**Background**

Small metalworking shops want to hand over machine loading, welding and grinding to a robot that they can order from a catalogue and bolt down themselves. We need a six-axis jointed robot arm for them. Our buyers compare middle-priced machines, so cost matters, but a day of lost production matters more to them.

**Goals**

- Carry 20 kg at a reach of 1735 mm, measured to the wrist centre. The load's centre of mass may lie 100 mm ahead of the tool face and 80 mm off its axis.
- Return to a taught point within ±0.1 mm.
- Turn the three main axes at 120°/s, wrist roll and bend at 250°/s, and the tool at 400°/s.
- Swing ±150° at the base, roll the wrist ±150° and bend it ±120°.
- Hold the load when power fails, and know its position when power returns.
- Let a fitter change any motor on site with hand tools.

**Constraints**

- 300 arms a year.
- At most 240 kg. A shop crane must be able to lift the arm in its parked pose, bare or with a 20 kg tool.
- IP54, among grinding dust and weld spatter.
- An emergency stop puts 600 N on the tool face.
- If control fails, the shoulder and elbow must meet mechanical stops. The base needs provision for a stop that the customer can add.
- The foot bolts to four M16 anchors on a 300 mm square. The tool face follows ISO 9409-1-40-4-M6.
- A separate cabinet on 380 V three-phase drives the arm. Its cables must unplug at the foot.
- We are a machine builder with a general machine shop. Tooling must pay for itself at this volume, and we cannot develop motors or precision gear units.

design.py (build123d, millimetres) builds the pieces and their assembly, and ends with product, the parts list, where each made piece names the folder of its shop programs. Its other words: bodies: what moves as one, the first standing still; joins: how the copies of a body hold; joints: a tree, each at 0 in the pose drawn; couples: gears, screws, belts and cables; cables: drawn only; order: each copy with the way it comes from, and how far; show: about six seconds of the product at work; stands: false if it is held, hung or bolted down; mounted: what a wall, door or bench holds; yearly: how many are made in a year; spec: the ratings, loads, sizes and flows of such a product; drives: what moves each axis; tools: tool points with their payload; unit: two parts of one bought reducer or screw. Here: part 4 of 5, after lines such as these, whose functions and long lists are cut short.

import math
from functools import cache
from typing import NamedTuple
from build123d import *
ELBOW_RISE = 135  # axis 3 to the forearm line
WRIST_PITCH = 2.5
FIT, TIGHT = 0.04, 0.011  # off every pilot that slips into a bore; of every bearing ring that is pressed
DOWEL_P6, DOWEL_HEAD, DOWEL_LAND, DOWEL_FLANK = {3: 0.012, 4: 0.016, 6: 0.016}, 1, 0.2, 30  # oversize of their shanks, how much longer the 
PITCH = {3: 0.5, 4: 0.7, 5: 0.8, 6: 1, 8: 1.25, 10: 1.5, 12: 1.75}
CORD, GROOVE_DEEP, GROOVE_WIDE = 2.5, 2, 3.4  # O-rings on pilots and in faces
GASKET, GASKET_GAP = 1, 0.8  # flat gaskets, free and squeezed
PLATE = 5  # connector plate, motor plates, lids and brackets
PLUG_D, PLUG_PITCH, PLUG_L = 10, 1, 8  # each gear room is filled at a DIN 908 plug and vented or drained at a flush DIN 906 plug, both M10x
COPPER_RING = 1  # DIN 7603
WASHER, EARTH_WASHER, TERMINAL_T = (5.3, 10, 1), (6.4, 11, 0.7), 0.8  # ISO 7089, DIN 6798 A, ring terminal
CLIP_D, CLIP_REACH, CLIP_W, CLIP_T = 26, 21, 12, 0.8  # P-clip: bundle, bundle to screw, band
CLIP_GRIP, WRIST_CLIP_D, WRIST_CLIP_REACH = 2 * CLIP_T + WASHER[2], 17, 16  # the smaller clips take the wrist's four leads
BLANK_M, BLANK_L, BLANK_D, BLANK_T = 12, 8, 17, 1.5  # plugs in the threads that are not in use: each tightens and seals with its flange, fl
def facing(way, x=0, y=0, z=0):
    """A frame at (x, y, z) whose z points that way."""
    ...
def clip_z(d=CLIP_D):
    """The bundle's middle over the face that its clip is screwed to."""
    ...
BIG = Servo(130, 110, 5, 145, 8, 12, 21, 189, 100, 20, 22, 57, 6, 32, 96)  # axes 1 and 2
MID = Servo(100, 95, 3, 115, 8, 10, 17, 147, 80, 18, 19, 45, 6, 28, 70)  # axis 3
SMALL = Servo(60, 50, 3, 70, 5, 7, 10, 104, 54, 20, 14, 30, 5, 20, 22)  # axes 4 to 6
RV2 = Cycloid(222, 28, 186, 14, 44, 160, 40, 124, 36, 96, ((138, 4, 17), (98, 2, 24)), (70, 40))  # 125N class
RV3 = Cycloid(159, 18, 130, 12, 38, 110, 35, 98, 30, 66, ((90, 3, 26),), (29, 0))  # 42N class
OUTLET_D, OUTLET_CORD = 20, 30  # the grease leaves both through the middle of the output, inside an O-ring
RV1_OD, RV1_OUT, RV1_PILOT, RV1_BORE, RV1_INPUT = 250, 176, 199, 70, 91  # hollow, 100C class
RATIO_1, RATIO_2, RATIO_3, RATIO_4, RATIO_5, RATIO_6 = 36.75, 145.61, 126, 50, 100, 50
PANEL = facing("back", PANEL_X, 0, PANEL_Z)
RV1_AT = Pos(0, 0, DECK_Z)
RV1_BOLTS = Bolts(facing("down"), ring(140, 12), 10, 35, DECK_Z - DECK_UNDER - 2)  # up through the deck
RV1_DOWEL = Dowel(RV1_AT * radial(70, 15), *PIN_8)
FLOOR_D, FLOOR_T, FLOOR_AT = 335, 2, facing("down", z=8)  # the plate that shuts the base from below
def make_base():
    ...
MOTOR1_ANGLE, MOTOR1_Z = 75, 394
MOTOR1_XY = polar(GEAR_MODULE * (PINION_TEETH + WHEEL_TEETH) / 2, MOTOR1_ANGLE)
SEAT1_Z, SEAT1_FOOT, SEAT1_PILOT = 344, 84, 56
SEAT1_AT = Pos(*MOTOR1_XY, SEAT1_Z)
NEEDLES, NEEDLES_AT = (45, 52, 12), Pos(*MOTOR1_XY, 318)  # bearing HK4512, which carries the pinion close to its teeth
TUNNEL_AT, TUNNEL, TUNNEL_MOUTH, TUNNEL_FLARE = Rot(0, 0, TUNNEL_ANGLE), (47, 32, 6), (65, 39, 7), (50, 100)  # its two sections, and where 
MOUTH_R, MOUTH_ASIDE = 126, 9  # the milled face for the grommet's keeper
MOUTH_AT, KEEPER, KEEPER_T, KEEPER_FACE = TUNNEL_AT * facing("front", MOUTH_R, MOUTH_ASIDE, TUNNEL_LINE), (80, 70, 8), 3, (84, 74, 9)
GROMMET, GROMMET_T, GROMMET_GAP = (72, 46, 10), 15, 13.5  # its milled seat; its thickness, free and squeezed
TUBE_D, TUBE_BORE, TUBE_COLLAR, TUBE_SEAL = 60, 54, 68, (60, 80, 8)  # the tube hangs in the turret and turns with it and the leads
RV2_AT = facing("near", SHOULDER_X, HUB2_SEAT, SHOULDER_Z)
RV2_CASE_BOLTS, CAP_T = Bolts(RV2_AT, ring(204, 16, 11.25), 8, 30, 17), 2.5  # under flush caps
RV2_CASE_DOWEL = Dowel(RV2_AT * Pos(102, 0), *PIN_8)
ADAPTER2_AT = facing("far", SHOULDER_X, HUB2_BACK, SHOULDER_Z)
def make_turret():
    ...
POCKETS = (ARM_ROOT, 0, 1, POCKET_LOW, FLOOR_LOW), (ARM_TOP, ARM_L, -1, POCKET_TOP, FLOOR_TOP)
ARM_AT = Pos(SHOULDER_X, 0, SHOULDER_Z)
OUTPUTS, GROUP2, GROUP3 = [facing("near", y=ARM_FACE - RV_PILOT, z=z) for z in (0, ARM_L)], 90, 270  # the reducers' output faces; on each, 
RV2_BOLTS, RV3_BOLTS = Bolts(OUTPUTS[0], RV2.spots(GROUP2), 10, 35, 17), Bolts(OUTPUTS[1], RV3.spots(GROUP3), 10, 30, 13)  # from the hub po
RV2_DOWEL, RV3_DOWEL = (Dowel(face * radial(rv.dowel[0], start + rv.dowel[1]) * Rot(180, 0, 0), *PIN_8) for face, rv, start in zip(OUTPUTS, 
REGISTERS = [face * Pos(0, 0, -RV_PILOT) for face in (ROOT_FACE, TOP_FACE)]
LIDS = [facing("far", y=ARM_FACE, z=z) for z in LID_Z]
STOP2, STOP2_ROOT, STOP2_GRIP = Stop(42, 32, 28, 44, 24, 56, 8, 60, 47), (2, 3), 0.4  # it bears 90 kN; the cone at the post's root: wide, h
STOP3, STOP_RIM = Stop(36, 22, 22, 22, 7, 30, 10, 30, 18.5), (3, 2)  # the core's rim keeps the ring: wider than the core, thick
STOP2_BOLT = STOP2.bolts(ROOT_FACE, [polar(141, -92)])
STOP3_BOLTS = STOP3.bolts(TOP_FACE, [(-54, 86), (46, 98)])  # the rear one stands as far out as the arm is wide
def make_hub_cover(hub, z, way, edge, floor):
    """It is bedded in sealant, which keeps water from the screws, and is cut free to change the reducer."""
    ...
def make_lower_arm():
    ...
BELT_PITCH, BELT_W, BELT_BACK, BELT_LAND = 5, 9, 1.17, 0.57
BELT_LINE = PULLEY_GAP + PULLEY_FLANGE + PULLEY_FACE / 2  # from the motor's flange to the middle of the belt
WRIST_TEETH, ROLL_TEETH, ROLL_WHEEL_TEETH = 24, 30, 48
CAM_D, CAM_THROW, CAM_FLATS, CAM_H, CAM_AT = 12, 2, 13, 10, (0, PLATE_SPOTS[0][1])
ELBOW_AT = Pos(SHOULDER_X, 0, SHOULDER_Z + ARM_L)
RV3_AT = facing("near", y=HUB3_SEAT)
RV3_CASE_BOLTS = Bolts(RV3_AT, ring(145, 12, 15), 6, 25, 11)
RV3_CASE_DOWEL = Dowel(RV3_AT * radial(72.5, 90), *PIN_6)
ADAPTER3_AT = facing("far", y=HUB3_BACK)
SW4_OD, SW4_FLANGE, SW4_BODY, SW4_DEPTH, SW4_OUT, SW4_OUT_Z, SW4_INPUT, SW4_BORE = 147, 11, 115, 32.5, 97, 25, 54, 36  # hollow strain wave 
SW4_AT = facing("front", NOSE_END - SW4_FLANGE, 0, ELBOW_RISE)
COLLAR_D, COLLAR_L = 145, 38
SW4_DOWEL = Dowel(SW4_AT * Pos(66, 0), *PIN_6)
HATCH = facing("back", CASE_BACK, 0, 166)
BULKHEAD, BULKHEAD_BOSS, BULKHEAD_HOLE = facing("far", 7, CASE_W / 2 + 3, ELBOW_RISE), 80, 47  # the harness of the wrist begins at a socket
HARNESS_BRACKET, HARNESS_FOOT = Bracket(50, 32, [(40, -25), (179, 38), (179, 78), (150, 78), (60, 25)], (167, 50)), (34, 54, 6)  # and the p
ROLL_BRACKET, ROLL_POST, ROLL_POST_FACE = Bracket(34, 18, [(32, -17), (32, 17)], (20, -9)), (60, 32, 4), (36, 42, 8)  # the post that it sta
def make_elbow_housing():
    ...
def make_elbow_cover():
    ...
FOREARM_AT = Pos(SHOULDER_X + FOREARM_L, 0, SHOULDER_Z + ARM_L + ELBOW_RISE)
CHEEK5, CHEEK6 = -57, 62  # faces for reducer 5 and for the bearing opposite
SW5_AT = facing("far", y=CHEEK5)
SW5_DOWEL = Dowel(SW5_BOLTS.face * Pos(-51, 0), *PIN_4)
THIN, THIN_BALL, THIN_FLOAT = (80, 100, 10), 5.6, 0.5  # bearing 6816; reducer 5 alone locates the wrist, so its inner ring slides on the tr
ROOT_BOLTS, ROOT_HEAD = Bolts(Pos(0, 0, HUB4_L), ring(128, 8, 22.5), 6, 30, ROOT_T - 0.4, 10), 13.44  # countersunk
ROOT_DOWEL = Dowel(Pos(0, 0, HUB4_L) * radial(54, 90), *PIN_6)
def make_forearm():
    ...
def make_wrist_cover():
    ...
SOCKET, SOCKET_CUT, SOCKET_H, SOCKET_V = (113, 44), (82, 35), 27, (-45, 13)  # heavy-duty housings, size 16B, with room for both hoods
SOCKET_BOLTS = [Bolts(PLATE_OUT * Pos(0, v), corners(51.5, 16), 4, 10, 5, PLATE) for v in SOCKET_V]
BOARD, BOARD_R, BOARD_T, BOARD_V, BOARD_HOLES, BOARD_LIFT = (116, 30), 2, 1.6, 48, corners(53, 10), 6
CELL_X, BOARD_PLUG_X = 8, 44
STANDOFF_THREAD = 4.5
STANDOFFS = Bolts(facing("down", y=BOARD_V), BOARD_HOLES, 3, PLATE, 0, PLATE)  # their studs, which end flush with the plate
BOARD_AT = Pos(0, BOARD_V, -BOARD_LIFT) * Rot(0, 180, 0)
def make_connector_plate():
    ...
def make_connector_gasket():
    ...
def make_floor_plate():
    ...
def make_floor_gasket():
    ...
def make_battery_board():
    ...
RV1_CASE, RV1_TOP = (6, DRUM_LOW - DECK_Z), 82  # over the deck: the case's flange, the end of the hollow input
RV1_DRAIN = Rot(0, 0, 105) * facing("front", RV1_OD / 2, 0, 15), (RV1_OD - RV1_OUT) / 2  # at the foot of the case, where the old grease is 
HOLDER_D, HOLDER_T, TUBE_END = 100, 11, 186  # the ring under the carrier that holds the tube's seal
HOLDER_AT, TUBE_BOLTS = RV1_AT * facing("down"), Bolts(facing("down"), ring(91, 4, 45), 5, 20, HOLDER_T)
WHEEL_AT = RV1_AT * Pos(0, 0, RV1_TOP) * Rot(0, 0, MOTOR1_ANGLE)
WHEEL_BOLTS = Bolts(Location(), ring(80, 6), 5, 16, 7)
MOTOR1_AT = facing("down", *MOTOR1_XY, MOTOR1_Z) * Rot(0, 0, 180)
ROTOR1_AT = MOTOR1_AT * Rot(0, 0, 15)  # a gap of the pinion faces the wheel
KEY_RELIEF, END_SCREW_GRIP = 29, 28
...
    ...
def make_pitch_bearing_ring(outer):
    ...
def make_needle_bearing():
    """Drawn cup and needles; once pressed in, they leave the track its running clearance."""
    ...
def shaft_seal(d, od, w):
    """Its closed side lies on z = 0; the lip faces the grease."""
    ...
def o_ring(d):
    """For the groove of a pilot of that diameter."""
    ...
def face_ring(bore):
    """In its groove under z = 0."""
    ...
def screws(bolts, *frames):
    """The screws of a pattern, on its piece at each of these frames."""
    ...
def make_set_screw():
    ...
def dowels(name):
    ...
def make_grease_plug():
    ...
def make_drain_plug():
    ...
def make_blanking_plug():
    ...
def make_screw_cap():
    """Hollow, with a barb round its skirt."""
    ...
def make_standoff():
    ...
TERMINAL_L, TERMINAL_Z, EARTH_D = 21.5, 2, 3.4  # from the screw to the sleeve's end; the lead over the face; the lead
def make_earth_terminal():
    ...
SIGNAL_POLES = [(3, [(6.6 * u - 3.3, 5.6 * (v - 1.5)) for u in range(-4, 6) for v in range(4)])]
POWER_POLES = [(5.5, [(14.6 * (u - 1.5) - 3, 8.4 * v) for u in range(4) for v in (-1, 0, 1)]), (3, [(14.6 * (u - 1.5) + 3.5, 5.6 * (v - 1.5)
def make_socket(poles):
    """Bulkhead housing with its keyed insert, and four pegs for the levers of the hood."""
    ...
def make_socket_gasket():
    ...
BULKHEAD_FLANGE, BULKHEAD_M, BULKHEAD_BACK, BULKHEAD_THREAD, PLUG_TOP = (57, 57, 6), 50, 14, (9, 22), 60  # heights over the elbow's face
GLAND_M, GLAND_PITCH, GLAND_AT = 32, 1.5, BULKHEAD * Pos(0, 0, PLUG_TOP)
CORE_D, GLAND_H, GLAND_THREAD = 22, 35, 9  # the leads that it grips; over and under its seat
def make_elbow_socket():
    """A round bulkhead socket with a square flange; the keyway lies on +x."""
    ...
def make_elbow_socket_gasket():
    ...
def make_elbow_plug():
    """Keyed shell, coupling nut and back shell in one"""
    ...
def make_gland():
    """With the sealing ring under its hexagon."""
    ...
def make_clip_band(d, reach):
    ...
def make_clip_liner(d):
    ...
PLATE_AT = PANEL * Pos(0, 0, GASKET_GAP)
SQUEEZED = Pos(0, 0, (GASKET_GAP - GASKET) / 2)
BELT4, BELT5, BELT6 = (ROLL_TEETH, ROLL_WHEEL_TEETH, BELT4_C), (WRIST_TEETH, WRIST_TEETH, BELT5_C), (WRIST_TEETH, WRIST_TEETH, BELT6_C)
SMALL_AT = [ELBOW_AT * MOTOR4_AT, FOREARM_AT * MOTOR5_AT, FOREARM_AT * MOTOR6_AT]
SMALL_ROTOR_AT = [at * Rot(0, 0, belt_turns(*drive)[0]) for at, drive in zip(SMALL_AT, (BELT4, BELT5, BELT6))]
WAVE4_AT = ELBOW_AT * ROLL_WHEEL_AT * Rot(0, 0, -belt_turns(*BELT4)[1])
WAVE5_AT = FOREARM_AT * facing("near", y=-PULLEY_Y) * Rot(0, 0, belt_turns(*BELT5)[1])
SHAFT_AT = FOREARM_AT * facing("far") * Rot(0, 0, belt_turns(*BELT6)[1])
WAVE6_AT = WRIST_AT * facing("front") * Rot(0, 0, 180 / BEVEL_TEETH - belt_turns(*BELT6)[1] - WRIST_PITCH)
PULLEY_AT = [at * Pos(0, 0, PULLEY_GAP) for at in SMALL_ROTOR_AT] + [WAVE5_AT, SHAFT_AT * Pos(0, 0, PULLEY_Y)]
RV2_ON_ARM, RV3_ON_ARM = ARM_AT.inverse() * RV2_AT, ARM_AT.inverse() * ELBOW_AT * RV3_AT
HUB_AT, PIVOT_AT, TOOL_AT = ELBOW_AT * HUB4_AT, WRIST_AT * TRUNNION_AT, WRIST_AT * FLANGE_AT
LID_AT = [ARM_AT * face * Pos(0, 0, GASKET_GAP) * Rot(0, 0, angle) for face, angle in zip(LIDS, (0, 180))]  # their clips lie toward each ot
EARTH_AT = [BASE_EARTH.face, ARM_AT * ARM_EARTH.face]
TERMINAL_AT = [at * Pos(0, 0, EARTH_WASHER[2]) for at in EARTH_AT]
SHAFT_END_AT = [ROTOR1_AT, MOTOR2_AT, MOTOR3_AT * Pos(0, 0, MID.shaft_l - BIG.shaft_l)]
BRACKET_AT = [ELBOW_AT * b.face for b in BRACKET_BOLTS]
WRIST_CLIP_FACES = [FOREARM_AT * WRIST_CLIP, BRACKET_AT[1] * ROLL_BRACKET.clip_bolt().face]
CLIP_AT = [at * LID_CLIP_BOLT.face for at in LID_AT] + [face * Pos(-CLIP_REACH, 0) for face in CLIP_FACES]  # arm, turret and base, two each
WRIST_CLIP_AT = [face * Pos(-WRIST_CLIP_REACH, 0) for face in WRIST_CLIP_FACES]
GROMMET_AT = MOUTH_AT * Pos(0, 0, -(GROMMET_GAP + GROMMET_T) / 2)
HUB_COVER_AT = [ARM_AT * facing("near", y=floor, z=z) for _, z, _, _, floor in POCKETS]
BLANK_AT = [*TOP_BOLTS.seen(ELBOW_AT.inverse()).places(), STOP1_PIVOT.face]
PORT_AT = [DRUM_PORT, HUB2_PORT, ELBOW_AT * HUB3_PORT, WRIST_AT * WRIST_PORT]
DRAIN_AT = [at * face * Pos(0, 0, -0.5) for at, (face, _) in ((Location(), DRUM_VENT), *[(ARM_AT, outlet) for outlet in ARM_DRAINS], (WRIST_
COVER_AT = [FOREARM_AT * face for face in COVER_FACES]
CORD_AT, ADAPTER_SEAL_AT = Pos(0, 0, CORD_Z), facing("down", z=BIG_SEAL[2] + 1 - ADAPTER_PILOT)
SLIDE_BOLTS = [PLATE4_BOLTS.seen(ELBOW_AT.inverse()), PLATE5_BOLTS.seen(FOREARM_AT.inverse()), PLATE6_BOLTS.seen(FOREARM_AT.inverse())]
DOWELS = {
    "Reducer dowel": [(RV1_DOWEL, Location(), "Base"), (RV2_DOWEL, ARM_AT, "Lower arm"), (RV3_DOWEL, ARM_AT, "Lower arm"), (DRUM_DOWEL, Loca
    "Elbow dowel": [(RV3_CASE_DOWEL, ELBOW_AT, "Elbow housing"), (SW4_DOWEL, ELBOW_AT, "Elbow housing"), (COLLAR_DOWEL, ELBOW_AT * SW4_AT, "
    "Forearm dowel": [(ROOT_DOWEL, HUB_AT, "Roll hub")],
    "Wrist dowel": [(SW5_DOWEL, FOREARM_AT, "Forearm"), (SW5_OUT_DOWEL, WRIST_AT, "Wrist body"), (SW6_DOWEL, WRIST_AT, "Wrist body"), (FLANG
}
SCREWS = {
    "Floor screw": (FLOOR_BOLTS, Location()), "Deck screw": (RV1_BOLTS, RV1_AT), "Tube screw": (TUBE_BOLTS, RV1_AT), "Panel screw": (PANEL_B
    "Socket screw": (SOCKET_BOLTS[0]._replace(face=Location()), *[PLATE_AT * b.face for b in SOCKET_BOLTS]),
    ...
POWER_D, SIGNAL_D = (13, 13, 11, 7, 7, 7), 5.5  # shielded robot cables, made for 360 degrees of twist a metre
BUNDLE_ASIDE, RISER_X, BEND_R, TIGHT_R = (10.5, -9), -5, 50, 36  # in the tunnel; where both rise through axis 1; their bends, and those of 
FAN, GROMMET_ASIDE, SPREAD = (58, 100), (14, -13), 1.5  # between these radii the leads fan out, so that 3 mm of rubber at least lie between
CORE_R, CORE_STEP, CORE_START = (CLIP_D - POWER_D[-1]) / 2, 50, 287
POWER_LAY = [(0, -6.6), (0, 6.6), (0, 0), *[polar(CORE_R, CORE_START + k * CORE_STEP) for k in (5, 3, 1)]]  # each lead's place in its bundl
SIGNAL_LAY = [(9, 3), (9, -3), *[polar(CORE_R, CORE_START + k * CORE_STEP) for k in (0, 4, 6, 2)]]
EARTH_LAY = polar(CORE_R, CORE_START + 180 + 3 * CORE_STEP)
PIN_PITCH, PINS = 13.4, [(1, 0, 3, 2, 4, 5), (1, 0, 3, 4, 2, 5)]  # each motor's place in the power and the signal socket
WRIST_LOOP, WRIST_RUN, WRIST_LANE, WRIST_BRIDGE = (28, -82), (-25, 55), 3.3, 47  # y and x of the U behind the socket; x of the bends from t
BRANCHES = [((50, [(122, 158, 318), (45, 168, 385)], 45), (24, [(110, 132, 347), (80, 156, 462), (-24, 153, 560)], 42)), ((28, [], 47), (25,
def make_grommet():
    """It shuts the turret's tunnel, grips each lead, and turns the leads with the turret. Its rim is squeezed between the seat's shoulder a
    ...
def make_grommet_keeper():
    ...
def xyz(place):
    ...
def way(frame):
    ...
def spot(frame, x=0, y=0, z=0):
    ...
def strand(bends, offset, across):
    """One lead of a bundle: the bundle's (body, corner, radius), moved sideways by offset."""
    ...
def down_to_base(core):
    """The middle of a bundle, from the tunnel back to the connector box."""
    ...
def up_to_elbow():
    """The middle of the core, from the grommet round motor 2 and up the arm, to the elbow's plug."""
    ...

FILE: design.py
def in_bundle(core, lay):
    """A lead's corners, from the connector box as far as its bundle goes. It is spread through the grommet and the bend behind it."""
    onward = [("turret", spot(MOUTH_AT, GROMMET_ASIDE[core], 0, z), r) for z, r in ((FAN[1] - MOUTH_R, BEND_R), (-GROMMET_GAP / 2, 0))] + up_to_elbow() * core
    spread, close = (strand(onward, (k * lay[0], k * lay[1]), spot(TUNNEL_AT, y=1)) for k in (SPREAD, 1))
    return strand(down_to_base(core), (lay[0], -lay[1]), spot(TUNNEL_AT, y=1))[::-1] + spread[:3] + close[3:]


def from_socket(u, v, r, lead):
    pin = spot(PLATE_AT, u, v, PLATE - 20)
    return [("base", pin, 0), ("base", pin + (22, 0, 0), r), (*lead[0][:2], r), *lead[1:]]


def lead_end(motor, signal, out=0):
    """The body of a motor (0 to 5), a point so far out of one of its plugs, and that lead's radius of bend."""
    (servo, at), straight = [(BIG, MOTOR1_AT), (BIG, MOTOR2_AT), (MID, MOTOR3_AT), *[(SMALL, at) for at in SMALL_AT]][motor], motor == 1
    return ("turret", "turret", "elbow", "elbow", "forearm", "forearm")[motor], spot(at * (Pos(out, 0) if straight else Pos(0, out)), *plugs(servo, straight)[signal]), 3.1 * (SIGNAL_D if signal else POWER_D[motor])


def main_lead(motor, signal):
    """From its socket in the base to motor 1, 2 or 3, or into the elbow's plug."""
    body, plug, r = lead_end(motor, signal)
    lead = from_socket(PIN_PITCH * (PINS[signal][motor] - 2.5), SOCKET_V[signal], r, in_bundle(motor > 1, (SIGNAL_LAY if signal else POWER_LAY)[motor]))
    if motor < 3:
        on, between, out = BRANCHES[motor][signal]
        return [*lead[:-1], *[(body, corner, r) for corner in (lead[-1][1] + spot(TUNNEL_AT, on), *between)], lead_end(motor, signal, out), (body, plug, 0)]
    gland = ELBOW_AT * GLAND_AT
    x, y, _ = spot(gland.inverse(), *lead[-1][1]) * ((CORE_D - POWER_D[-1]) / (2 * CORE_R))
    return lead + [("elbow", spot(gland, x, y, z), r) for z in (GLAND_H + 5, 30 - PLUG_TOP)]


def wrist_lead(motor, signal):
    """From the elbow's socket to motor 4, or through axis 4 to motor 5 or 6."""
    body, plug, r = lead_end(motor, signal)
    back = spot(ELBOW_AT * BULKHEAD, z=-BULKHEAD_BACK)
    if motor == 3:
        pin = back + (8 - 16 * signal, 0, 14)
        return [(body, pin, 0), (body, pin - (0, 20, 0), r), (body, (pin.X, 0, plug.Z), r), (body, plug, 0)]
    lane, level = math.copysign(WRIST_LANE, plug.Y), WRIST_LANE * (1 if motor == 4 else -1)
    clip, first = (at * Pos(0, 0, clip_z(WRIST_CLIP_D)) for at in WRIST_CLIP_AT)
    slope = lambda z: spot(clip, y=(FOREARM_AT.position.Z + z - clip.position.Z) / clip.y_axis.direction.Z)
    (y, x), (start, end), held = WRIST_LOOP, WRIST_RUN, (ELBOW_AT.inverse() * first).position
    elbow = [(BULKHEAD.position.X, y, 25), (x, y, 25), (x, held.Y, 25), (held.X, held.Y, 0), (start, held.Y, 60), (end, 0, 60)]
    middle = [("elbow", back, 0), *[("elbow", spot(ELBOW_AT, u, v, ELBOW_RISE), radius) for u, v, radius in elbow], (body, slope(0), 60), (body, clip.position, 0),
              (body, slope(WRIST_BRIDGE), 40), (body, (plug.X, 0, slope(WRIST_BRIDGE).Z), r)]
    return [*strand(middle, (level, -lane), (0, 0, 1)), (body, (plug.X, lane, plug.Z), r), (body, plug, 0)]


def earth_ways():
    """From the earth contacts of the power socket to the screws on base and lower arm."""
    (base, arm), v = [lambda out, lift=0, at=at: spot(at, TERMINAL_L + out, 0, TERMINAL_Z + lift) for at in TERMINAL_AT], SOCKET_V[0] + 9
    pin, lead = spot(PLATE_AT, -36, v, PLATE - 20), in_bundle(True, EARTH_LAY)
    lead = lead[:[body for body, *_ in lead].index("arm") + 2]
    return ([("base", pin, 0), ("base", (-90, 42, pin.Z), 20), ("base", base(55), 16), ("base", base(-5), 0)],
            [*from_socket(36, v, 15, lead), ("arm", lead[-1][1] + (0, 0, 14), 11), ("arm", arm(9), 11), ("arm", arm(-5), 0)])


BATTERY_LEAD = [("base", spot(PLATE_AT * BOARD_AT, BOARD_PLUG_X, 0, BOARD_T + 6), 0), ("base", spot(PLATE_AT * BOARD_AT, BOARD_PLUG_X, 0, 40), 12), ("base", spot(PLATE_AT, -36, SOCKET_V[1] + 9, -45), 12),
                ("base", spot(PLATE_AT, -36, SOCKET_V[1] + 9, PLATE - 20), 0)]

if __name__ == "__main__":
    big, mid, small = ([part(servo) for part in (servo_stator, servo_rotor, servo_brake, servo_encoder)] for servo in (BIG, MID, SMALL))
    wrist_cover, wrist_gasket, arm_lid, motor_plate, stop_buffer = make_wrist_cover(), make_wrist_gasket(), make_arm_lid(), make_motor_plate(), make_stop_buffer(STOP3)
    lid_gasket, stop_core, drain_plug, screw_cap, earth_terminal = make_lid_gasket(), make_stop_core(STOP3), make_drain_plug(), make_screw_cap(), make_earth_terminal()
    plug_ring, end_ring, earth_washer = annulus(PLUG_D + 0.2, 14, COPPER_RING), annulus(6.2, 10, COPPER_RING), annulus(*EARTH_WASHER)
    blanking_plug, socket_gasket, standoff, grease_plug, clip_band, clip_liner = make_blanking_plug(), make_socket_gasket(), make_standoff(), make_grease_plug(), make_clip_band(CLIP_D, CLIP_REACH), make_clip_liner(CLIP_D)
    wrist_pulley, bevel_gear, key, set_screw, plain_pulley = pulley(WRIST_TEETH), make_bevel_gear(), make_key(), make_set_screw(), pulley(WRIST_TEETH, False)
    washer, shim, belt_at = annulus(*WASHER), annulus(SMALL.shaft, 20, SHIM), Pos(0, 0, BELT_LINE - BELT_W / 2)
    wrist_band, wrist_liner, eccentric, outlet_ring = make_clip_band(WRIST_CLIP_D, WRIST_CLIP_REACH), make_clip_liner(WRIST_CLIP_D), make_belt_eccentric(), face_ring(OUTLET_CORD)
    inner_ring, outer_ring = annulus(SHAFT_BEARING[0], 19.2, SHAFT_BEARING[2]), bearing_ring(19.6, *SHAFT_BEARING[1:])
    assembly = Compound(children=[
        Location() * make_base(),  # Base-1
        FLOOR_AT * Pos(0, 0, GASKET_GAP) * make_floor_plate(),  # Floor plate-1
        FLOOR_AT * SQUEEZED * make_floor_gasket(),  # Floor gasket-1
        PLATE_AT * make_connector_plate(),  # Connector plate-1
        PANEL * SQUEEZED * make_connector_gasket(),  # Connector gasket-1
        PLATE_AT * SOCKET_BOLTS[0].face * make_socket(POWER_POLES),  # Power socket-1
        PLATE_AT * SOCKET_BOLTS[1].face * make_socket(SIGNAL_POLES),  # Socket-1
        *[PLATE_AT * b.face * SQUEEZED * socket_gasket for b in SOCKET_BOLTS],  # Socket gasket
        *[PLATE_AT * at * standoff for at in STANDOFFS.places()],  # Standoff
        PLATE_AT * BOARD_AT * make_battery_board(),  # Battery board-1
        RV1_AT * make_reducer_1_carrier(),  # Waist reducer carrier-1
        RV1_AT * make_reducer_1_case(),  # Waist reducer case-1
        WHEEL_AT * make_reducer_1_input(),  # Waist reducer input-1
        RV1_AT * Pos(0, 0, RV1_CASE[1] + 5) * o_ring(RV1_PILOT),  # Waist O-ring-1
        Location() * make_cable_tube(),  # Cable tube-1
        GROMMET_AT * make_grommet(),  # Cable grommet-1
        MOUTH_AT * make_grommet_keeper(),  # Grommet keeper-1
        HOLDER_AT * make_seal_holder(),  # Seal holder-1
        HOLDER_AT * CORD_AT * o_ring(RV1_BORE),  # Tube O-ring-1
        HOLDER_AT * facing("down", z=HOLDER_T) * shaft_seal(*TUBE_SEAL),  # Tube seal-1
        WHEEL_AT * make_centre_gear(),  # Centre gear-1
        Location() * make_turret(),  # Turret-1
        SEAT1_AT * make_motor_seat(),  # Motor seat-1
        SEAT1_AT * CORD_AT * o_ring(SEAT1_PILOT),  # Seat O-ring-1
        ROTOR1_AT * make_pinion(),  # Pinion-1
        NEEDLES_AT * make_needle_bearing(),  # Pinion bearing-1
        SEAT1_AT * facing("down", z=SEAT1_SEAL_Z + PINION_SEAL[2]) * shaft_seal(*PINION_SEAL),  # Pinion seal-1
        ADAPTER2_AT * ADAPTER_SEAL_AT * shaft_seal(*BIG_SEAL),  # Main motor seal-1
        *[at * big[0] for at in (MOTOR1_AT, MOTOR2_AT)],  # Main motor stator
        *[at * big[1] for at in (ROTOR1_AT, MOTOR2_AT)],  # Main motor rotor
        *[at * big[2] for at in (MOTOR1_AT, MOTOR2_AT)],  # Main motor brake
        *[at * big[3] for at in (MOTOR1_AT, MOTOR2_AT)],  # Main motor encoder
        RV2_AT * cycloid_case(RV2, RV2_CASE_BOLTS, RV2_CASE_DOWEL),  # Shoulder reducer case-1
        RV2_AT * cycloid_carrier(RV2, RV2_BOLTS, RV2_DOWEL, RV2_ON_ARM, GROUP2),  # Shoulder reducer carrier-1
        MOTOR2_AT * cycloid_input(RV2, BIG, 100),  # Shoulder reducer input-1
        RV2_AT * CORD_AT * o_ring(RV2.pilot),  # Shoulder O-ring-1
        *[at * screw_cap for at in RV2_CASE_BOLTS.places(RV2.flange)],  # Screw cap
        *[at * end_bolt(BIG).places(END_SCREW_GRIP)[0] * end_ring for at in SHAFT_END_AT],  # Shaft end ring
        ADAPTER2_AT * make_shoulder_adapter(),  # Shoulder adapter-1
        ADAPTER2_AT * CORD_AT * o_ring(RV2.hole),  # Shoulder adapter O-ring-1
        ARM_AT * make_lower_arm(),  # Lower arm-1
        *[ARM_AT * at * outlet_ring for at in REGISTERS],  # Outlet O-ring
        HUB_COVER_AT[0] * make_hub_cover(*POCKETS[0]),  # Arm root cover-1

        HUB_COVER_AT[1] * make_hub_cover(*POCKETS[1]),  # Arm top cover-1
        *[ARM_AT * face * SQUEEZED * lid_gasket for face in LIDS],  # Lid gasket
        *[at * arm_lid for at in LID_AT],  # Arm lid
        *[at * earth_washer for at in EARTH_AT],  # Earth washer
        *[at * earth_terminal for at in TERMINAL_AT],  # Earth terminal
        *[at * clip_band for at in CLIP_AT],  # Cable clip
        *[at * clip_liner for at in CLIP_AT],  # Cable clip liner
        *[at * wrist_band for at in WRIST_CLIP_AT],  # Wrist clip
        *[at * wrist_liner for at in WRIST_CLIP_AT],  # Wrist clip liner
        BRACKET_AT[0] * make_bracket(HARNESS_BRACKET),  # Harness bracket-1
        BRACKET_AT[1] * make_bracket(ROLL_BRACKET),  # Roll bracket-1
        *[at * Pos(0, 0, 2 * CLIP_T) * washer for at in [at * Pos(CLIP_REACH, 0) for at in CLIP_AT] + WRIST_CLIP_FACES],  # Clip washer
        ARM_AT * STOP2_BOLT.places(STOP2.spigot)[0] * make_stop_core(STOP2),  # Shoulder stop core-1
        ARM_AT * STOP2_BOLT.places(STOP2.spigot)[0] * make_stop_buffer(STOP2),  # Shoulder stop buffer-1
        *[ARM_AT * at * stop_core for at in STOP3_BOLTS.places(STOP3.spigot)],  # Stop core
        *[ARM_AT * at * stop_buffer for at in STOP3_BOLTS.places(STOP3.spigot)],  # Stop buffer
        ELBOW_AT * make_elbow_housing(),  # Elbow housing-1
        ELBOW_AT * RV3_AT * cycloid_case(RV3, RV3_CASE_BOLTS, RV3_CASE_DOWEL),  # Elbow reducer case-1
        ELBOW_AT * RV3_AT * cycloid_carrier(RV3, RV3_BOLTS, RV3_DOWEL, RV3_ON_ARM, GROUP3),  # Elbow reducer carrier-1
        MOTOR3_AT * cycloid_input(RV3, MID, 95),  # Elbow reducer input-1
        ELBOW_AT * RV3_AT * CORD_AT * o_ring(RV3.pilot),  # Elbow O-ring-1
        ELBOW_AT * ADAPTER3_AT * make_elbow_adapter(),  # Elbow adapter-1
        ELBOW_AT * ADAPTER3_AT * CORD_AT * o_ring(RV3.hole),  # Elbow adapter O-ring-1
        ELBOW_AT * ADAPTER3_AT * ADAPTER_SEAL_AT * shaft_seal(*MID_SEAL),  # Elbow motor seal-1
        MOTOR3_AT * mid[0],  # Elbow motor stator-1
        MOTOR3_AT * mid[1],  # Elbow motor rotor-1
        MOTOR3_AT * mid[2],  # Elbow motor brake-1
        MOTOR3_AT * mid[3],  # Elbow motor encoder-1
        ELBOW_AT * BULKHEAD * SQUEEZED * make_elbow_socket_gasket(),  # Elbow socket gasket-1
        ELBOW_AT * BULKHEAD * make_elbow_socket(),  # Elbow socket-1
        ELBOW_AT * BULKHEAD * make_elbow_plug(),  # Elbow plug-1
        ELBOW_AT * GLAND_AT * make_gland(),  # Cable gland-1
        ELBOW_AT * HATCH * SQUEEZED * make_elbow_gasket(),  # Elbow gasket-1
        ELBOW_AT * HATCH * Pos(0, 0, GASKET_GAP) * make_elbow_cover(),  # Elbow cover-1
        *[at * small[0] for at in SMALL_AT],  # Wrist motor stator
        *[at * small[1] for at in SMALL_ROTOR_AT],  # Wrist motor rotor
        *[at * small[2] for at in SMALL_AT],  # Wrist motor brake
        *[at * small[3] for at in SMALL_AT],  # Wrist motor encoder
        *[at * motor_plate for at in SMALL_AT],  # Motor plate
        *[at * washer for b in SLIDE_BOLTS for at in b.places(PLATE)],  # Washer
        *[b.face * Pos(*CAM_AT) * Pos(0, CAM_THROW) * eccentric for b in SLIDE_BOLTS],  # Belt eccentric
        PULLEY_AT[0] * pulley(ROLL_TEETH),  # Roll motor pulley-1
        *[at * wrist_pulley for at in PULLEY_AT[1:3]],  # Wrist pulley
        *[at * plain_pulley for at in PULLEY_AT[3:]],  # Driven pulley
        *[at * set_screw for at in [at * PULLEY_SET for at in PULLEY_AT] + [SHAFT_AT * BEVEL_SET, WAVE6_AT * BEVEL_SET]],  # Set screw
        SMALL_AT[0] * belt_at * belt(*BELT4),  # Roll belt-1
        SMALL_AT[1] * belt_at * belt(*BELT5),  # Pitch belt-1
        SMALL_AT[2] * belt_at * belt(*BELT6),  # Flange belt-1
        ELBOW_AT * SW4_AT * make_reducer_4_housing(),  # Roll reducer housing-1
        HUB_AT * make_reducer_4_output(),  # Roll reducer output-1
        WAVE4_AT * make_reducer_4_input(),  # Roll reducer input-1
        WAVE4_AT * make_roll_pulley(),  # Roll pulley-1
        ELBOW_AT * SW4_AT * make_roll_collar(),  # Roll collar-1
        ELBOW_AT * SW4_AT * facing("down", z=SW4_FLANGE + COLLAR_L) * shaft_seal(*ROLL_SEAL),  # Roll seal-1
        HUB_AT * make_roll_hub(),  # Roll hub-1
        HUB_AT * SLEEVE_BOLTS.face * make_cable_sleeve(),  # Cable sleeve-1
        FOREARM_AT * make_forearm(),  # Forearm-1
        *[at * SQUEEZED * wrist_gasket for at in COVER_AT],  # Wrist gasket
        *[at * Pos(0, 0, GASKET_GAP) * wrist_cover for at in COVER_AT],  # Wrist cover
        FOREARM_AT * SW5_AT * make_reducer_5_housing(),  # Pitch reducer housing-1
        WRIST_AT * SW5_AT * make_reducer_5_output(),  # Pitch reducer output-1
        WAVE5_AT * make_reducer_5_input(),  # Pitch reducer input-1
        FOREARM_AT * facing("far", y=CHEEK6 - THIN[2]) * make_pitch_bearing_ring(outer=True),  # Pitch bearing outer ring-1
        FOREARM_AT * facing("far", y=CHEEK6 - THIN[2]) * make_pitch_bearing_ring(outer=False),  # Pitch bearing inner ring-1
        WRIST_AT * make_wrist_body(),  # Wrist body-1
        WRIST_AT * SW5_SEAT * face_ring(SW5_CORD),  # Pitch O-ring-1
        PIVOT_AT * make_trunnion(),  # Trunnion-1
        PIVOT_AT * CORD_AT * o_ring(BEVEL_ROOM),  # Trunnion O-ring-1
        PIVOT_AT * RETAINER_BOLTS.face * make_bearing_retainer(),  # Bearing retainer-1
        PIVOT_AT * RETAINER_BOLTS.face * face_ring(RETAINER_CORD),  # Retainer O-ring-1
        PIVOT_AT * RETAINER_BOLTS.face * facing("down", z=RETAINER_T) * shaft_seal(*SHAFT_SEAL),  # Cross shaft seal-1
        SHAFT_AT * make_cross_shaft(),  # Cross shaft-1
        *[SHAFT_AT * Pos(0, 0, y) * inner_ring for y in SHAFT_BEARING_Y],  # Shaft bearing inner ring
        *[SHAFT_AT * Pos(0, 0, y) * outer_ring for y in SHAFT_BEARING_Y],  # Shaft bearing outer ring
        *[at * key_at(y) * key for at, y in zip((SHAFT_AT, SHAFT_AT, WAVE6_AT), SHAFT_KEYS * 2)],  # Key
        *[at * bevel_gear for at in (SHAFT_AT, WAVE6_AT)],  # Mitre gear
        *[at * Pos(0, 0, BEVEL_BACK) * shim for at in (SHAFT_AT, WAVE6_AT)],  # Shim
        WRIST_AT * SW6_AT * make_reducer_6_housing(),  # Flange reducer housing-1
        TOOL_AT * make_reducer_6_output(),  # Flange reducer output-1
        WAVE6_AT * make_reducer_6_input(),  # Flange reducer input-1
        WRIST_AT * SW6_AT * CORD_AT * o_ring(SW6_PILOT),  # Flange O-ring-1
        TOOL_AT * make_tool_flange(),  # Tool flange-1
        *[at * plug_ring for at in PORT_AT],  # Plug ring
        *[at * Pos(0, 0, COPPER_RING) * grease_plug for at in PORT_AT],  # Grease plug
        *[at * drain_plug for at in DRAIN_AT],  # Drain plug
        *[at * blanking_plug for at in BLANK_AT],  # Blanking plug
        *[dowel for dowel in dowels("Reducer dowel")],  # Reducer dowel
        *[dowel for dowel in dowels("Elbow dowel")],  # Elbow dowel
        *[dowel for dowel in dowels("Forearm dowel")],  # Forearm dowel
        *[dowel for dowel in dowels("Wrist dowel")],  # Wrist dowel
        *[screw for screw in screws(*SCREWS["Floor screw"])],  # Floor screw
        *[screw for screw in screws(*SCREWS["Deck screw"])],  # Deck screw
        *[screw for screw in screws(*SCREWS["Tube screw"])],  # Tube screw
        *[screw for screw in screws(*SCREWS["Panel screw"])],  # Panel screw
        *[screw for screw in screws(*SCREWS["Board screw"])],  # Board screw
        *[screw for screw in screws(*SCREWS["Socket screw"])],  # Socket screw
        *[screw for screw in screws(*SCREWS["Drum screw"])],  # Drum screw
        *[screw for screw in screws(*SCREWS["Centre gear screw"])],  # Centre gear screw
        *[screw for screw in screws(*SCREWS["Seat screw"])],  # Seat screw
        *[screw for screw in screws(*SCREWS["Waist motor screw"])],  # Waist motor screw
        *[screw for screw in screws(*SCREWS["Shoulder case screw"])],  # Shoulder case screw
        *[screw for screw in screws(*SCREWS["Shoulder carrier screw"])],  # Shoulder carrier screw
        *[screw for screw in screws(*SCREWS["Shoulder adapter screw"])],  # Shoulder adapter screw
        *[screw for screw in screws(*SCREWS["Shoulder motor screw"])],  # Shoulder motor screw
        *[screw for screw in screws(*SCREWS["Shaft end screw"])],  # Shaft end screw
        *[screw for screw in screws(*SCREWS["Earth screw"])],  # Earth screw
        *[screw for screw in screws(*SCREWS["Turret clip screw"])],  # Turret clip screw
        *[screw for screw in screws(*SCREWS["Base clip screw"])],  # Base clip screw
        *[screw for screw in screws(*SCREWS["Wrist clip screw"])],  # Wrist clip screw
        *[screw for screw in screws(*SCREWS["Keeper screw"])],  # Keeper screw
        *[screw for screw in screws(*SCREWS["Harness bracket screw"])],  # Harness bracket screw
        *[screw for screw in screws(*SCREWS["Roll bracket screw"])],  # Roll bracket screw
        *[screw for screw in screws(*SCREWS["Bracket clip screw"])],  # Bracket clip screw
        *[screw for screw in screws(*SCREWS["Eccentric screw"])],  # Eccentric screw
        *[screw for screw in screws(*SCREWS["Lid screw"])],  # Lid screw
        *[screw for screw in screws(*SCREWS["Lid clip screw"])],  # Lid clip screw
        *[screw for screw in screws(*SCREWS["Shoulder buffer screw"])],  # Shoulder buffer screw
        *[screw for screw in screws(*SCREWS["Buffer screw"])],  # Buffer screw
        *[screw for screw in screws(*SCREWS["Elbow socket screw"])],  # Elbow socket screw
        *[screw for screw in screws(*SCREWS["Elbow case screw"])],  # Elbow case screw
        *[screw for screw in screws(*SCREWS["Elbow carrier screw"])],  # Elbow carrier screw
        *[screw for screw in screws(*SCREWS["Elbow adapter screw"])],  # Elbow adapter screw
        *[screw for screw in screws(*SCREWS["Elbow motor screw"])],  # Elbow motor screw
        *[screw for screw in screws(*SCREWS["Elbow cover screw"])],  # Elbow cover screw
        *[screw for screw in screws(*SCREWS["Collar screw"])],  # Collar screw
        *[screw for screw in screws(*SCREWS["Roll pulley screw"])],  # Roll pulley screw
        *[screw for screw in screws(*SCREWS["Hub screw"])],  # Hub screw
        *[screw for screw in screws(*SCREWS["Sleeve screw"])],  # Sleeve screw
        *[screw for screw in screws(*SCREWS["Forearm screw"])],  # Forearm screw
        *[screw for screw in screws(*SCREWS["Wrist motor screw"])],  # Wrist motor screw
        *[screw for screw in screws(*SCREWS["Tension screw"])],  # Tension screw
        *[screw for screw in screws(*SCREWS["Pitch case screw"])],  # Pitch case screw
        *[screw for screw in screws(*SCREWS["Pitch output screw"])],  # Pitch output screw
        *[screw for screw in screws(*SCREWS["Trunnion screw"])],  # Trunnion screw
        *[screw for screw in screws(*SCREWS["Retainer screw"])],  # Retainer screw
        *[screw for screw in screws(*SCREWS["Flange case screw"])],  # Flange case screw
        *[screw for screw in screws(*SCREWS["Flange screw"])],  # Flange screw
        *[screw for screw in screws(*SCREWS["Wrist cover screw"])],  # Wrist cover screw
    ])


# ---------------------------------------------------------------- product
def copies(name, *numbers):
    """The numbered copies of a piece; without numbers, all screws of that name."""
    numbers = numbers or range(1, len(SCREWS[name][0].spots) * (len(SCREWS[name]) - 1) + 1)
    return [f"{name}-{k}" for k in numbers]


def one(*names, k=1):
    return [f"{name}-{k}" for name in names]


def screws_of(*names):
    return [copy for name in names for copy in copies(name)]


def four(name, k):
    return copies(name, *range(4 * k - 3, 4 * k + 1))


def motor_case(name, k):
    return one(f"{name} motor stator", f"{name} motor brake", f"{name} motor encoder", k=k)


def motor_whole(name, k):
    return motor_case(name, k) + one(f"{name} motor rotor", k=k)


def made(name, material, finish, **more):
    return {name: {"folder": name.lower().replace(" ", "_"), "material": material, "finish": finish, **more}}


def bought(name, material, finish, grams, **more):
    return {"bought": name, "material": material, "finish": finish, "grams": grams, **more}


def thread(face, d, pitch, start, end, male=False):
    return {"male": male, "d": d, "pitch": pitch, "from": xyz(spot(face, z=start)), "to": xyz(spot(face, z=end))}


def threads(*groups):
    return [thread(place, b.m, PITCH[b.m], 0, -b.thread) for b in groups for place in b.places()]


def motor_pieces(name, sold_as, servo, grams):
    parts = {"stator": ("aluminium", {}), "rotor": ("steel", {} if servo is SMALL else {"threads": threads(end_bolt(servo))}), "brake": ("steel", {}), "encoder": ("aluminium", {})}
    return {f"{name} motor {part}": bought(sold_as, material, "steel" if material == "steel" else MOTOR_GREY, g, **more) for (part, (material, more)), g in zip(parts.items(), grams)}


def reducer_pieces(name, sold_as, **parts):
    """parts: finish, grams and tapped holes."""
    return {f"{name} reducer {part}": bought(sold_as, "steel", finish, grams, threads=sum(holes, [])) for part, (finish, grams, *holes) in parts.items()}


def seal_piece(size, grams):
    return bought("radial shaft seal DIN 3760 A {}x{}x{} NBR".format(*size), "rubber NBR", "black rubber", grams)


def belt_piece(drive):
    length = belt_teeth(*drive) * BELT_PITCH
    return bought(f"timing belt HTD {length}-5M-{BELT_W}", "rubber CR", "black rubber", round(0.037 * length), flexible=True)


def pulley_piece(teeth, grams, flanges="flanged"):
    return bought(f"timing pulley HTD 5M {teeth} teeth, {flanges}, bore 14 with keyway", "aluminium", "aluminium", grams, threads=[thread(PULLEY_SET, SET_SCREW, PITCH[SET_SCREW], 0.5, -3.7)])


def hinge(name, on, frame, moves=None, **more):
    return {"name": name, "type": "hinge", "on": on, "moves": moves or name, "at": xyz(frame), "axis": way(frame), **more}


def step(what, frame, travel=80, **more):
    """Copies that come in along a frame's z."""
    return {"put": [what] if isinstance(what, str) else what, "from": way(frame), "travel": travel, **more}


def driven(name, k=None):
    """The screws of a name go in; k: only those on its k-th piece."""
    bolts, *frames = SCREWS[name]
    count = len(bolts.spots)
    return step(copies(name, *range(count * (k - 1) + 1, count * k + 1)) if k else copies(name), frames[(k or 1) - 1] * bolts.face, bolts.length + 10)


def group(name, first, *steps):
    return {"group": name, "steps": [{"put": [first] if isinstance(first, str) else first}, *steps]}


def geared_motor(name, motor, k, number, gear, at):
    return group(name, motor_whole(motor, k), step(gear, at, 60), step(f"Shaft end ring-{number}", at, 40), driven("Shaft end screw", number))


def plugged(k):
    return [step(f"Plug ring-{k}", PORT_AT[k - 1], 10), step(f"Grease plug-{k}", PORT_AT[k - 1], 20)]


def drained(*numbers):
    return [step(f"Drain plug-{k}", DRAIN_AT[k - 1], 15) for k in numbers]


def earthed(k):
    return [step(f"Earth washer-{k}", EARTH_AT[k - 1], 10), step(f"Earth terminal-{k}", EARTH_AT[k - 1], 10), driven("Earth screw", k)]


def belt_motor(name, k, wheel, loop):
    at = SMALL_AT[k - 1]
    return group(name, motor_whole("Wrist", k), step(f"Motor plate-{k}", at, 40), driven("Wrist motor screw", k), step(wheel, at, 30), step(f"Set screw-{k}", PULLEY_AT[k - 1] * PULLEY_SET, 10),
                 {"put": [loop], "in_place": "wound"})


def tensioned(k):
    """As the motor goes in, its slack belt slides sideways on to the plain driven pulley; then the eccentric draws the plate back, and all five screws are tightened."""
    face = SLIDE_BOLTS[k - 1].face
    out, aside = face.z_axis.direction, face.y_axis.direction
    eccentric = {"put": [f"Belt eccentric-{k}"], "path": [xyz(15 * out), xyz(-3 * aside), xyz(150 * out)]}
    return [step(four("Washer", k), face, 10), driven("Tension screw", k), eccentric, driven("Eccentric screw", k)]


def clip_parts(*numbers):
    return [copy for name in ("Cable clip", "Cable clip liner", "Clip washer") for copy in copies(name, *numbers)]


def clip_steps(*numbers):
    return [s for k in numbers for s in (step(one("Cable clip", "Cable clip liner", k=k), CLIP_AT[k - 1], 30), step(f"Clip washer-{k}", CLIP_AT[k - 1], 30))]


def doweled(name, *numbers):
    return [step(f"{name}-{k}", frame * pin.face, pin.length) for k in numbers for pin, frame, _ in DOWELS[name][k - 1:k]]


RED, MOTOR_GREY, FLANGE_GREY = "#dc2024 paint", "#4c4d4f paint", "#7c7d7f paint"
IRON, CAST_ALU, ALU, SHEET, SHEET_ALU, RUBBER = "ductile iron", "aluminium A356", "aluminium 6061-T6", "mild steel S235", "aluminium 5052-H32", "rubber NBR"
PAINTED = ("Seat screw", "Elbow case screw", "Elbow cover screw", "Collar screw", "Forearm screw", "Wrist cover screw", "Flange case screw")  # their heads are touched up in red
ABOVE, BELOW, NEAR, FAR, FRONT, BACK = (facing(side) for side in ("up", "down", "near", "far", "front", "back"))
TOOL_FACE = TOOL_AT * TOOL_BOLTS.face
O_RINGS = {"Waist": RV1_PILOT, "Tube": RV1_BORE, "Seat": SEAT1_PILOT, "Shoulder": RV2.pilot, "Shoulder adapter": RV2.hole, "Elbow": RV3.pilot, "Elbow adapter": RV3.hole, "Trunnion": BEVEL_ROOM, "Flange": SW6_PILOT}
FACE_RINGS = {"Outlet": OUTLET_CORD, "Pitch": SW5_CORD, "Retainer": RETAINER_CORD}
PLUGS, CAPS = ("Plug ring", "Grease plug"), copies("Screw cap", *range(1, len(RV2_CASE_BOLTS.spots) + 1))

product = {
    "name": "Six-axis industrial robot arm",
    "yearly": 300,
    "pieces": {
        **made("Base", IRON, RED), **made("Turret", IRON, RED), **made("Lower arm", IRON, RED),
        **made("Elbow housing", CAST_ALU, RED), **made("Elbow cover", CAST_ALU, RED), **made("Forearm", CAST_ALU, RED), **made("Wrist cover", CAST_ALU, RED),
        **made("Motor seat", ALU, RED), **made("Shoulder adapter", ALU, RED), **made("Elbow adapter", ALU, RED), **made("Roll collar", ALU, RED), **made("Wrist body", ALU, RED),
        **made("Roll pulley", ALU, "aluminium"), **made("Trunnion", ALU, "aluminium"), **made("Bearing retainer", ALU, "aluminium"), **made("Seal holder", ALU, "aluminium"), **made("Cable tube", "steel C45", "blackened steel"),
        **made("Centre gear", "case-hardening steel 16MnCr5", "steel"), **made("Pinion", "case-hardening steel 16MnCr5", "steel"),
        **made("Roll hub", "alloy steel 42CrMo4", RED), **made("Cross shaft", "alloy steel 42CrMo4", "steel"), **made("Tool flange", "alloy steel 42CrMo4", FLANGE_GREY),
        **made("Cable sleeve", "acetal (POM)", "white plastic"), **made("Stop buffer", "TPU", "black rubber"), **made("Shoulder stop buffer", "TPU", "black rubber"),
        **made("Stop core", "alloy steel 42CrMo4", "blackened steel"), **made("Shoulder stop core", "alloy steel 42CrMo4", "blackened steel"),
        **made("Floor plate", SHEET, "zinc steel"), **made("Connector plate", SHEET, RED), **made("Arm lid", SHEET, RED), **made("Motor plate", SHEET, "zinc steel"),
        **made("Grommet keeper", SHEET, "zinc steel"), **made("Harness bracket", SHEET, RED), **made("Roll bracket", SHEET, "zinc steel"), **made("Belt eccentric", "steel C45", "zinc steel"),
        **made("Arm root cover", SHEET_ALU, RED), **made("Arm top cover", SHEET_ALU, RED), **made("Cable grommet", RUBBER, "black rubber"),
        **made("Floor gasket", RUBBER, "black rubber"), **made("Connector gasket", RUBBER, "black rubber"), **made("Elbow gasket", RUBBER, "black rubber"), **made("Wrist gasket", RUBBER, "black rubber"),
        **made("Lid gasket", RUBBER, "black rubber"), **made("Battery board", "FR4", "green plastic"),
        **motor_pieces("Main", "AC servo motor 130 mm, 380 V 3 kW 9.55 Nm 3000 rpm (4500 at most), 24 V brake 16 Nm, absolute encoder, thermal protector", BIG, (6300, 2900, 1400, 400)),
        **motor_pieces("Elbow", "AC servo motor 100 mm, 380 V 1.5 kW 4.77 Nm 3000 rpm, 24 V brake 7.8 Nm, absolute encoder, thermal protector", MID, (3400, 1400, 750, 250)),
        **motor_pieces("Wrist", "AC servo motor 60 mm, 380 V 400 W 1.27 Nm 3000 rpm (6000 at most), 24 V brake 1.3 Nm, absolute encoder, thermal protector", SMALL, (950, 380, 290, 80)),
        **reducer_pieces("Waist", "hollow cycloidal reducer 100C, 36.75:1, 980 Nm, with main bearings and output seal",
                         case=(RED, 9200, [thread(RV1_DRAIN[0], PLUG_D, PLUG_PITCH, 0, -PLUG_L - 3)]), carrier=("steel", 9000, threads(RV1_BOLTS, TUBE_BOLTS)), input=("steel", 1300, threads(WHEEL_BOLTS))),
        **reducer_pieces("Shoulder", f"cycloidal reducer 125N, {RATIO_2}:1, 1225 Nm, with main bearings and output seal",
                         case=(RED, 4700), carrier=("steel", 8850, threads(RV2_BOLTS.seen(RV2_ON_ARM))), input=("steel", 450)),
        **reducer_pieces("Elbow", "cycloidal reducer 42N, 126:1, 412 Nm, with main bearings and output seal",
                         case=(RED, 2100), carrier=("steel", 3900, threads(RV3_BOLTS.seen(RV3_ON_ARM))), input=("steel", 300)),
        **reducer_pieces("Roll", "hollow strain wave reducer size 32, 50:1, 76 Nm, sealed, with crossed roller bearing for a steady tilt of 580 Nm",
                         housing=("steel", 3060), output=("steel", 900, threads(HUB4_BOLTS)), input=("steel", 400, threads(ROLL_WHEEL_BOLTS))),
        **reducer_pieces("Pitch", "flat strain wave reducer size 25, 100:1, 67 Nm, sealed, with crossed roller bearing",
                         housing=("steel", 900), output=("steel", 650, threads(SW5_OUT_BOLTS.seen(SW5_AT))), input=("steel", 250)),
        **reducer_pieces("Flange", "strain wave reducer size 20, 50:1, 25 Nm, sealed, with crossed roller bearing", housing=(RED, 560), output=(FLANGE_GREY, 340, threads(FLANGE_BOLTS)), input=("steel", 200)),
        "Roll belt": belt_piece(BELT4), "Pitch belt": belt_piece(BELT5), "Flange belt": belt_piece(BELT6),
        "Roll motor pulley": pulley_piece(ROLL_TEETH, 70), "Wrist pulley": pulley_piece(WRIST_TEETH, 45), "Driven pulley": pulley_piece(WRIST_TEETH, 38, "without flanges"),
        "Mitre gear": bought("straight mitre gear module 1.5, 24 teeth, hardened, bore 14 with keyway", "steel", "blackened steel", 70, threads=[thread(BEVEL_SET, SET_SCREW, PITCH[SET_SCREW], 0.3, -4)]),
        "Key": bought("parallel key DIN 6885 A 5x5x16", "steel", "steel", 3), "Shim": bought("shim ring DIN 988 14x20x0.5", "steel", "steel", 0.6),
        "Shaft bearing inner ring": {"bought": "BEARING 6902"}, "Shaft bearing outer ring": {"bought": "BEARING 6902"},
        "Pinion bearing": bought("drawn cup needle bearing HK4512, {} x {} x {}".format(*NEEDLES), "steel", "steel", 33),
        "Pitch bearing inner ring": bought("ball bearing 6816-2RS 80x100x10", "steel", "steel", 85), "Pitch bearing outer ring": bought("ball bearing 6816-2RS 80x100x10", "steel", "steel", 65),
        "Pinion seal": seal_piece(PINION_SEAL, 10), "Cross shaft seal": seal_piece(SHAFT_SEAL, 4), "Tube seal": seal_piece(TUBE_SEAL, 30), "Main motor seal": seal_piece(BIG_SEAL, 11), "Elbow motor seal": seal_piece(MID_SEAL, 9), "Roll seal": seal_piece(ROLL_SEAL, 38),
        **{f"{name} O-ring": {"bought": f"ORING {d - 2 * GROOVE_DEEP}x{CORD}"} for name, d in O_RINGS.items()},
        **{f"{name} O-ring": {"bought": f"ORING {bore}x{CORD}"} for name, bore in FACE_RINGS.items()},
        "Plug ring": bought("flat sealing ring DIN 7603 10 x 14 x 1, copper", "copper", "copper", 0.6), "Shaft end ring": bought("flat sealing ring DIN 7603 6 x 10 x 1, copper", "copper", "copper", 0.4),
        "Drain plug": bought("taper screw plug DIN 906 M10x1, set with thread sealant", "steel", RED, 4, threads=[thread(Location(), PLUG_D, PLUG_PITCH, 0, -PLUG_L, True)]),
        "Screw cap": bought("counterbore cap 14 mm for an M8 socket screw", "nylon", "#dc2024 plastic", 0.4),
        "Earth terminal": bought("crimp ring terminal M6, 1.5-2.5 mm2", "copper", "tin", 1.2), "Earth washer": bought("serrated lock washer DIN 6798 A 6.4", "steel", "zinc steel", 0.3),
        "Grease plug": bought("screw plug DIN 908 M10x1", "steel", RED, 6, threads=[thread(Location(), PLUG_D, PLUG_PITCH, -1.5, -PLUG_L, True)]),
        "Blanking plug": bought(f"threaded sealing plug M{BLANK_M} with a flat flange, slotted", "nylon", "#dc2024 plastic", 1, threads=[thread(Location(), BLANK_M, PITCH[BLANK_M], 0, -BLANK_L, True)]),
        "Power socket": bought("heavy-duty bulkhead connector 16B, keyed, with four modules of 3 poles 690 V 40 A and 4 poles 400 V 10 A, and earth contacts", "aluminium", "grey paint", 230),
        "Socket": bought("heavy-duty bulkhead connector 16B with keyed 40-pole insert, 250 V 10 A", "aluminium", "grey paint", 190),
        "Elbow socket": bought("round bulkhead socket size 32, keyed, 48 poles 500 V 13 A, IP67", "aluminium", "black paint", 110, threads=[thread(Location(), BULKHEAD_M, GLAND_PITCH, *BULKHEAD_THREAD, True)]),

        "Elbow plug": bought("round cable plug size 32, keyed, 48 poles 500 V 13 A, IP67, back shell tapped M32", "aluminium", "black paint", 160,
                             threads=[thread(Location(), BULKHEAD_M, GLAND_PITCH, BULKHEAD_THREAD[0] + 2, BULKHEAD_THREAD[1]), thread(Pos(0, 0, PLUG_TOP), GLAND_M, GLAND_PITCH, 0, -GLAND_THREAD - 3)]),
        "Elbow socket gasket": bought("flat gasket for a round bulkhead socket size 32", RUBBER, "black rubber", 2),
        "Socket gasket": bought("flat gasket for a 16B bulkhead housing", RUBBER, "black rubber", 2),
        "Cable gland": bought("cable gland M32x1.5 with multi-hole insert", "nylon", "black plastic", 32, threads=[thread(Location(), GLAND_M, GLAND_PITCH, 0, -GLAND_THREAD, True)]),
        **{name + part: bought(f"P-clip DIN 3016 {d} x {CLIP_W}, rubber lined", material, finish, round(d * share)) for name, d in (("Cable clip", CLIP_D), ("Wrist clip", WRIST_CLIP_D))
           for part, material, finish, share in (("", "steel", "zinc steel", 0.4), (" liner", "rubber EPDM", "black rubber", 0.1))},
        **{name: bought(f"hardened diamond locating pin, shank {pin.d} p6, head {pin.head - FIT:g}, {pin.length + DOWEL_HEAD} long", "hardened steel, 60 HRC", "ground steel", grams)
           for name, pin, grams in (("Reducer dowel", RV1_DOWEL, 4.8), ("Elbow dowel", SW4_DOWEL, 1.5), ("Forearm dowel", ROOT_DOWEL, 1.5), ("Wrist dowel", SW5_DOWEL, 0.5))},
        "Standoff": bought(f"male-female hexagon standoff M3 x {BOARD_LIFT} + {STANDOFFS.length}, 5.5 across flats, brass", "brass", "brass", 1.41,
                           threads=[thread(Location(), 3, PITCH[3], -0.75, -STANDOFFS.length, True), thread(Pos(0, 0, BOARD_LIFT), 3, PITCH[3], 0, -STANDOFF_THREAD)]),
        "Washer": {"bought": "ISO7089 M5"}, "Clip washer": {"bought": "ISO7089 M5"}, "Set screw": {"bought": f"ISO4026 M{SET_SCREW}x{SET_SCREW}"},
        **{name: {"bought": f"{'ISO10642' if b is ROOT_BOLTS else 'ISO4762'} M{b.m}x{b.length}", "finish": RED if name in PAINTED else "blackened steel"} for name, (b, *_) in SCREWS.items()},
    },
    "bodies": {
        "base": ["Base-1"],
        "turret": one("Turret", "Waist reducer case", "Waist O-ring", "Cable tube", "Cable grommet", "Grommet keeper", "Motor seat", "Seat O-ring", "Pinion bearing", "Pinion seal", "Shoulder reducer case", "Shoulder O-ring",
                      "Shoulder adapter", "Shoulder adapter O-ring", "Main motor seal") + clip_parts(3, 4) + copies("Reducer dowel", 4, 5) + one(*PLUGS) + one(*PLUGS, k=2) + copies("Drain plug", 1, 5)
        + CAPS + motor_case("Main", 1) + motor_case("Main", 2)
        + screws_of("Drum screw", "Seat screw", "Waist motor screw", "Shoulder case screw", "Shoulder adapter screw", "Shoulder motor screw", "Turret clip screw", "Keeper screw"),
        "centre gear": one("Waist reducer input", "Centre gear") + copies("Centre gear screw"),
        "rotor 1": one("Main motor rotor", "Pinion", "Shaft end ring", "Shaft end screw"),
        "rotor 2": one("Main motor rotor", "Shaft end ring", "Shaft end screw", k=2) + one("Shoulder reducer input"),
        "arm": one("Lower arm", "Shoulder reducer carrier", "Elbow reducer carrier", "Arm root cover", "Arm top cover", "Shoulder stop core", "Shoulder stop buffer") + copies("Reducer dowel", 2, 3)
        + copies("Outlet O-ring", 1, 2) + copies("Drain plug", 2, 3)
        + copies("Arm lid", 1, 2) + clip_parts(1, 2) + copies("Lid gasket", 1, 2) + one("Earth washer", "Earth terminal", "Earth screw", k=2) + copies("Stop core", 1, 2) + copies("Stop buffer", 1, 2)
        + screws_of("Shoulder carrier screw", "Elbow carrier screw", "Lid screw", "Lid clip screw", "Shoulder buffer screw", "Buffer screw"),
        "elbow": one("Elbow housing", "Elbow reducer case", "Elbow O-ring", "Elbow adapter", "Elbow adapter O-ring", "Elbow motor seal", "Elbow socket gasket", "Elbow socket", "Elbow plug", "Cable gland",
                     "Elbow gasket", "Elbow cover", "Motor plate", "Roll belt", "Roll reducer housing", "Roll collar", "Roll seal") + copies("Elbow dowel", 1, 2, 3) + one(*PLUGS, k=3) + four("Blanking plug", 1)
        + one("Harness bracket", "Roll bracket", "Belt eccentric", "Eccentric screw") + clip_parts(7) + one("Wrist clip", "Wrist clip liner", k=2) + ["Clip washer-9"]
        + motor_case("Elbow", 1) + motor_case("Wrist", 1) + four("Washer", 1) + four("Wrist motor screw", 1) + four("Tension screw", 1)
        + screws_of("Elbow case screw", "Elbow adapter screw", "Elbow motor screw", "Elbow socket screw", "Elbow cover screw", "Collar screw", "Harness bracket screw", "Roll bracket screw", "Bracket clip screw"),
        "rotor 3": one("Elbow motor rotor", "Elbow reducer input") + one("Shaft end ring", "Shaft end screw", k=3),
        "rotor 4": one("Wrist motor rotor", "Roll motor pulley", "Set screw"),
        "wave 4": one("Roll reducer input", "Roll pulley") + copies("Roll pulley screw"),
        "forearm": one("Forearm", "Roll reducer output", "Roll hub", "Cable sleeve", "Wrist clip", "Wrist clip liner", "Forearm dowel", "Wrist dowel", "Pitch reducer housing", "Pitch bearing outer ring",
                       "Pitch belt", "Flange belt") + ["Elbow dowel-4", "Clip washer-8"] + copies("Wrist gasket", 1, 2) + copies("Wrist cover", 1, 2) + copies("Motor plate", 2, 3) + motor_case("Wrist", 2) + motor_case("Wrist", 3)
        + [copy for name in ("Washer", "Wrist motor screw", "Tension screw") for k in (2, 3) for copy in four(name, k)] + copies("Belt eccentric", 2, 3) + copies("Eccentric screw", 2, 3)
        + screws_of("Hub screw", "Sleeve screw", "Forearm screw", "Pitch case screw", "Wrist clip screw", "Wrist cover screw"),
        "rotor 5": ["Wrist motor rotor-2", "Wrist pulley-1", "Set screw-2"],
        "rotor 6": ["Wrist motor rotor-3", "Wrist pulley-2", "Set screw-3"],
        "wave 5": ["Pitch reducer input-1", "Driven pulley-1", "Set screw-4"],
        "wrist": one("Wrist body", "Pitch O-ring", "Pitch reducer output", "Pitch bearing inner ring", "Trunnion", "Trunnion O-ring", "Bearing retainer", "Retainer O-ring", "Cross shaft seal", "Flange reducer housing",
                     "Flange O-ring") + copies("Wrist dowel", 2, 3) + copies("Shaft bearing outer ring", 1, 2) + one(*PLUGS, "Drain plug", k=4) + screws_of("Pitch output screw", "Trunnion screw", "Retainer screw", "Flange case screw"),
        "cross shaft": one("Cross shaft", "Mitre gear", "Shim") + ["Driven pulley-2"] + copies("Set screw", 5, 6) + copies("Key", 1, 2) + copies("Shaft bearing inner ring", 1, 2),
        "wave 6": ["Flange reducer input-1", "Mitre gear-2", "Shim-2", "Key-3", "Set screw-7"],
        "flange": one("Tool flange", "Flange reducer output") + ["Wrist dowel-4"] + copies("Flange screw"),
    },
    "joins": [[a, b, "press"] for a, b in (
        ("Cable tube-1", "Turret-1"), ("Shoulder stop buffer-1", "Shoulder stop core-1"), ("Pinion bearing-1", "Turret-1"), ("Tube seal-1", "Seal holder-1"), ("Pinion seal-1", "Motor seat-1"),
        ("Main motor seal-1", "Shoulder adapter-1"), ("Elbow motor seal-1", "Elbow adapter-1"), ("Roll seal-1", "Roll collar-1"), ("Cross shaft seal-1", "Bearing retainer-1"),
        ("Pitch bearing outer ring-1", "Forearm-1"), ("Shaft bearing inner ring-1", "Cross shaft-1"), ("Shaft bearing inner ring-2", "Cross shaft-1"),
        *[(f"{name}-{k}", f"{host}-1") for name, pins in DOWELS.items() for k, (_, _, host) in enumerate(pins, 1)], *[(copy, "Shoulder reducer case-1") for copy in CAPS])]
    + [[cover, "Lower arm-1", "glue"] for cover in one("Arm root cover", "Arm top cover")],
    # The ranges are the controller's. The buffers meet the turret's lugs just past both ends of axis 2, and the elbow's lug just under axis 3's range and 10 degrees over it.
    # After a blow at full speed the core and the ring of axis 2 are changed. Axis 1 has the threads for its stop, which is an option.
    "joints": [
        hinge("axis 1", "base", RV1_AT, "turret", range=[-175, 175]),
        hinge("axis 2", "turret", ARM_AT * FAR, "arm", range=[-68, 150]),
        hinge("axis 3", "arm", ELBOW_AT * NEAR, "elbow", range=[-75, 150]),
        hinge("axis 4", "elbow", HUB_AT, "forearm", range=[-178, 178]),
        hinge("axis 5", "forearm", FOREARM_AT * NEAR, "wrist", range=[-135 - WRIST_PITCH, 135 - WRIST_PITCH]),
        hinge("axis 6", "wrist", TOOL_AT, "flange", range=[-720, 720]),
        hinge("centre gear", "turret", WHEEL_AT), hinge("rotor 1", "turret", Pos(*MOTOR1_XY, MOTOR1_Z)), hinge("rotor 2", "turret", ADAPTER2_AT), hinge("rotor 3", "elbow", MOTOR3_AT),
        hinge("wave 4", "elbow", ELBOW_AT * SW4_AT), hinge("rotor 4", "elbow", SMALL_AT[0]), hinge("wave 5", "forearm", WAVE5_AT), hinge("rotor 5", "forearm", SMALL_AT[1]),
        hinge("wave 6", "wrist", WAVE6_AT), hinge("cross shaft", "wrist", SHAFT_AT), hinge("rotor 6", "forearm", SMALL_AT[2]),
    ],
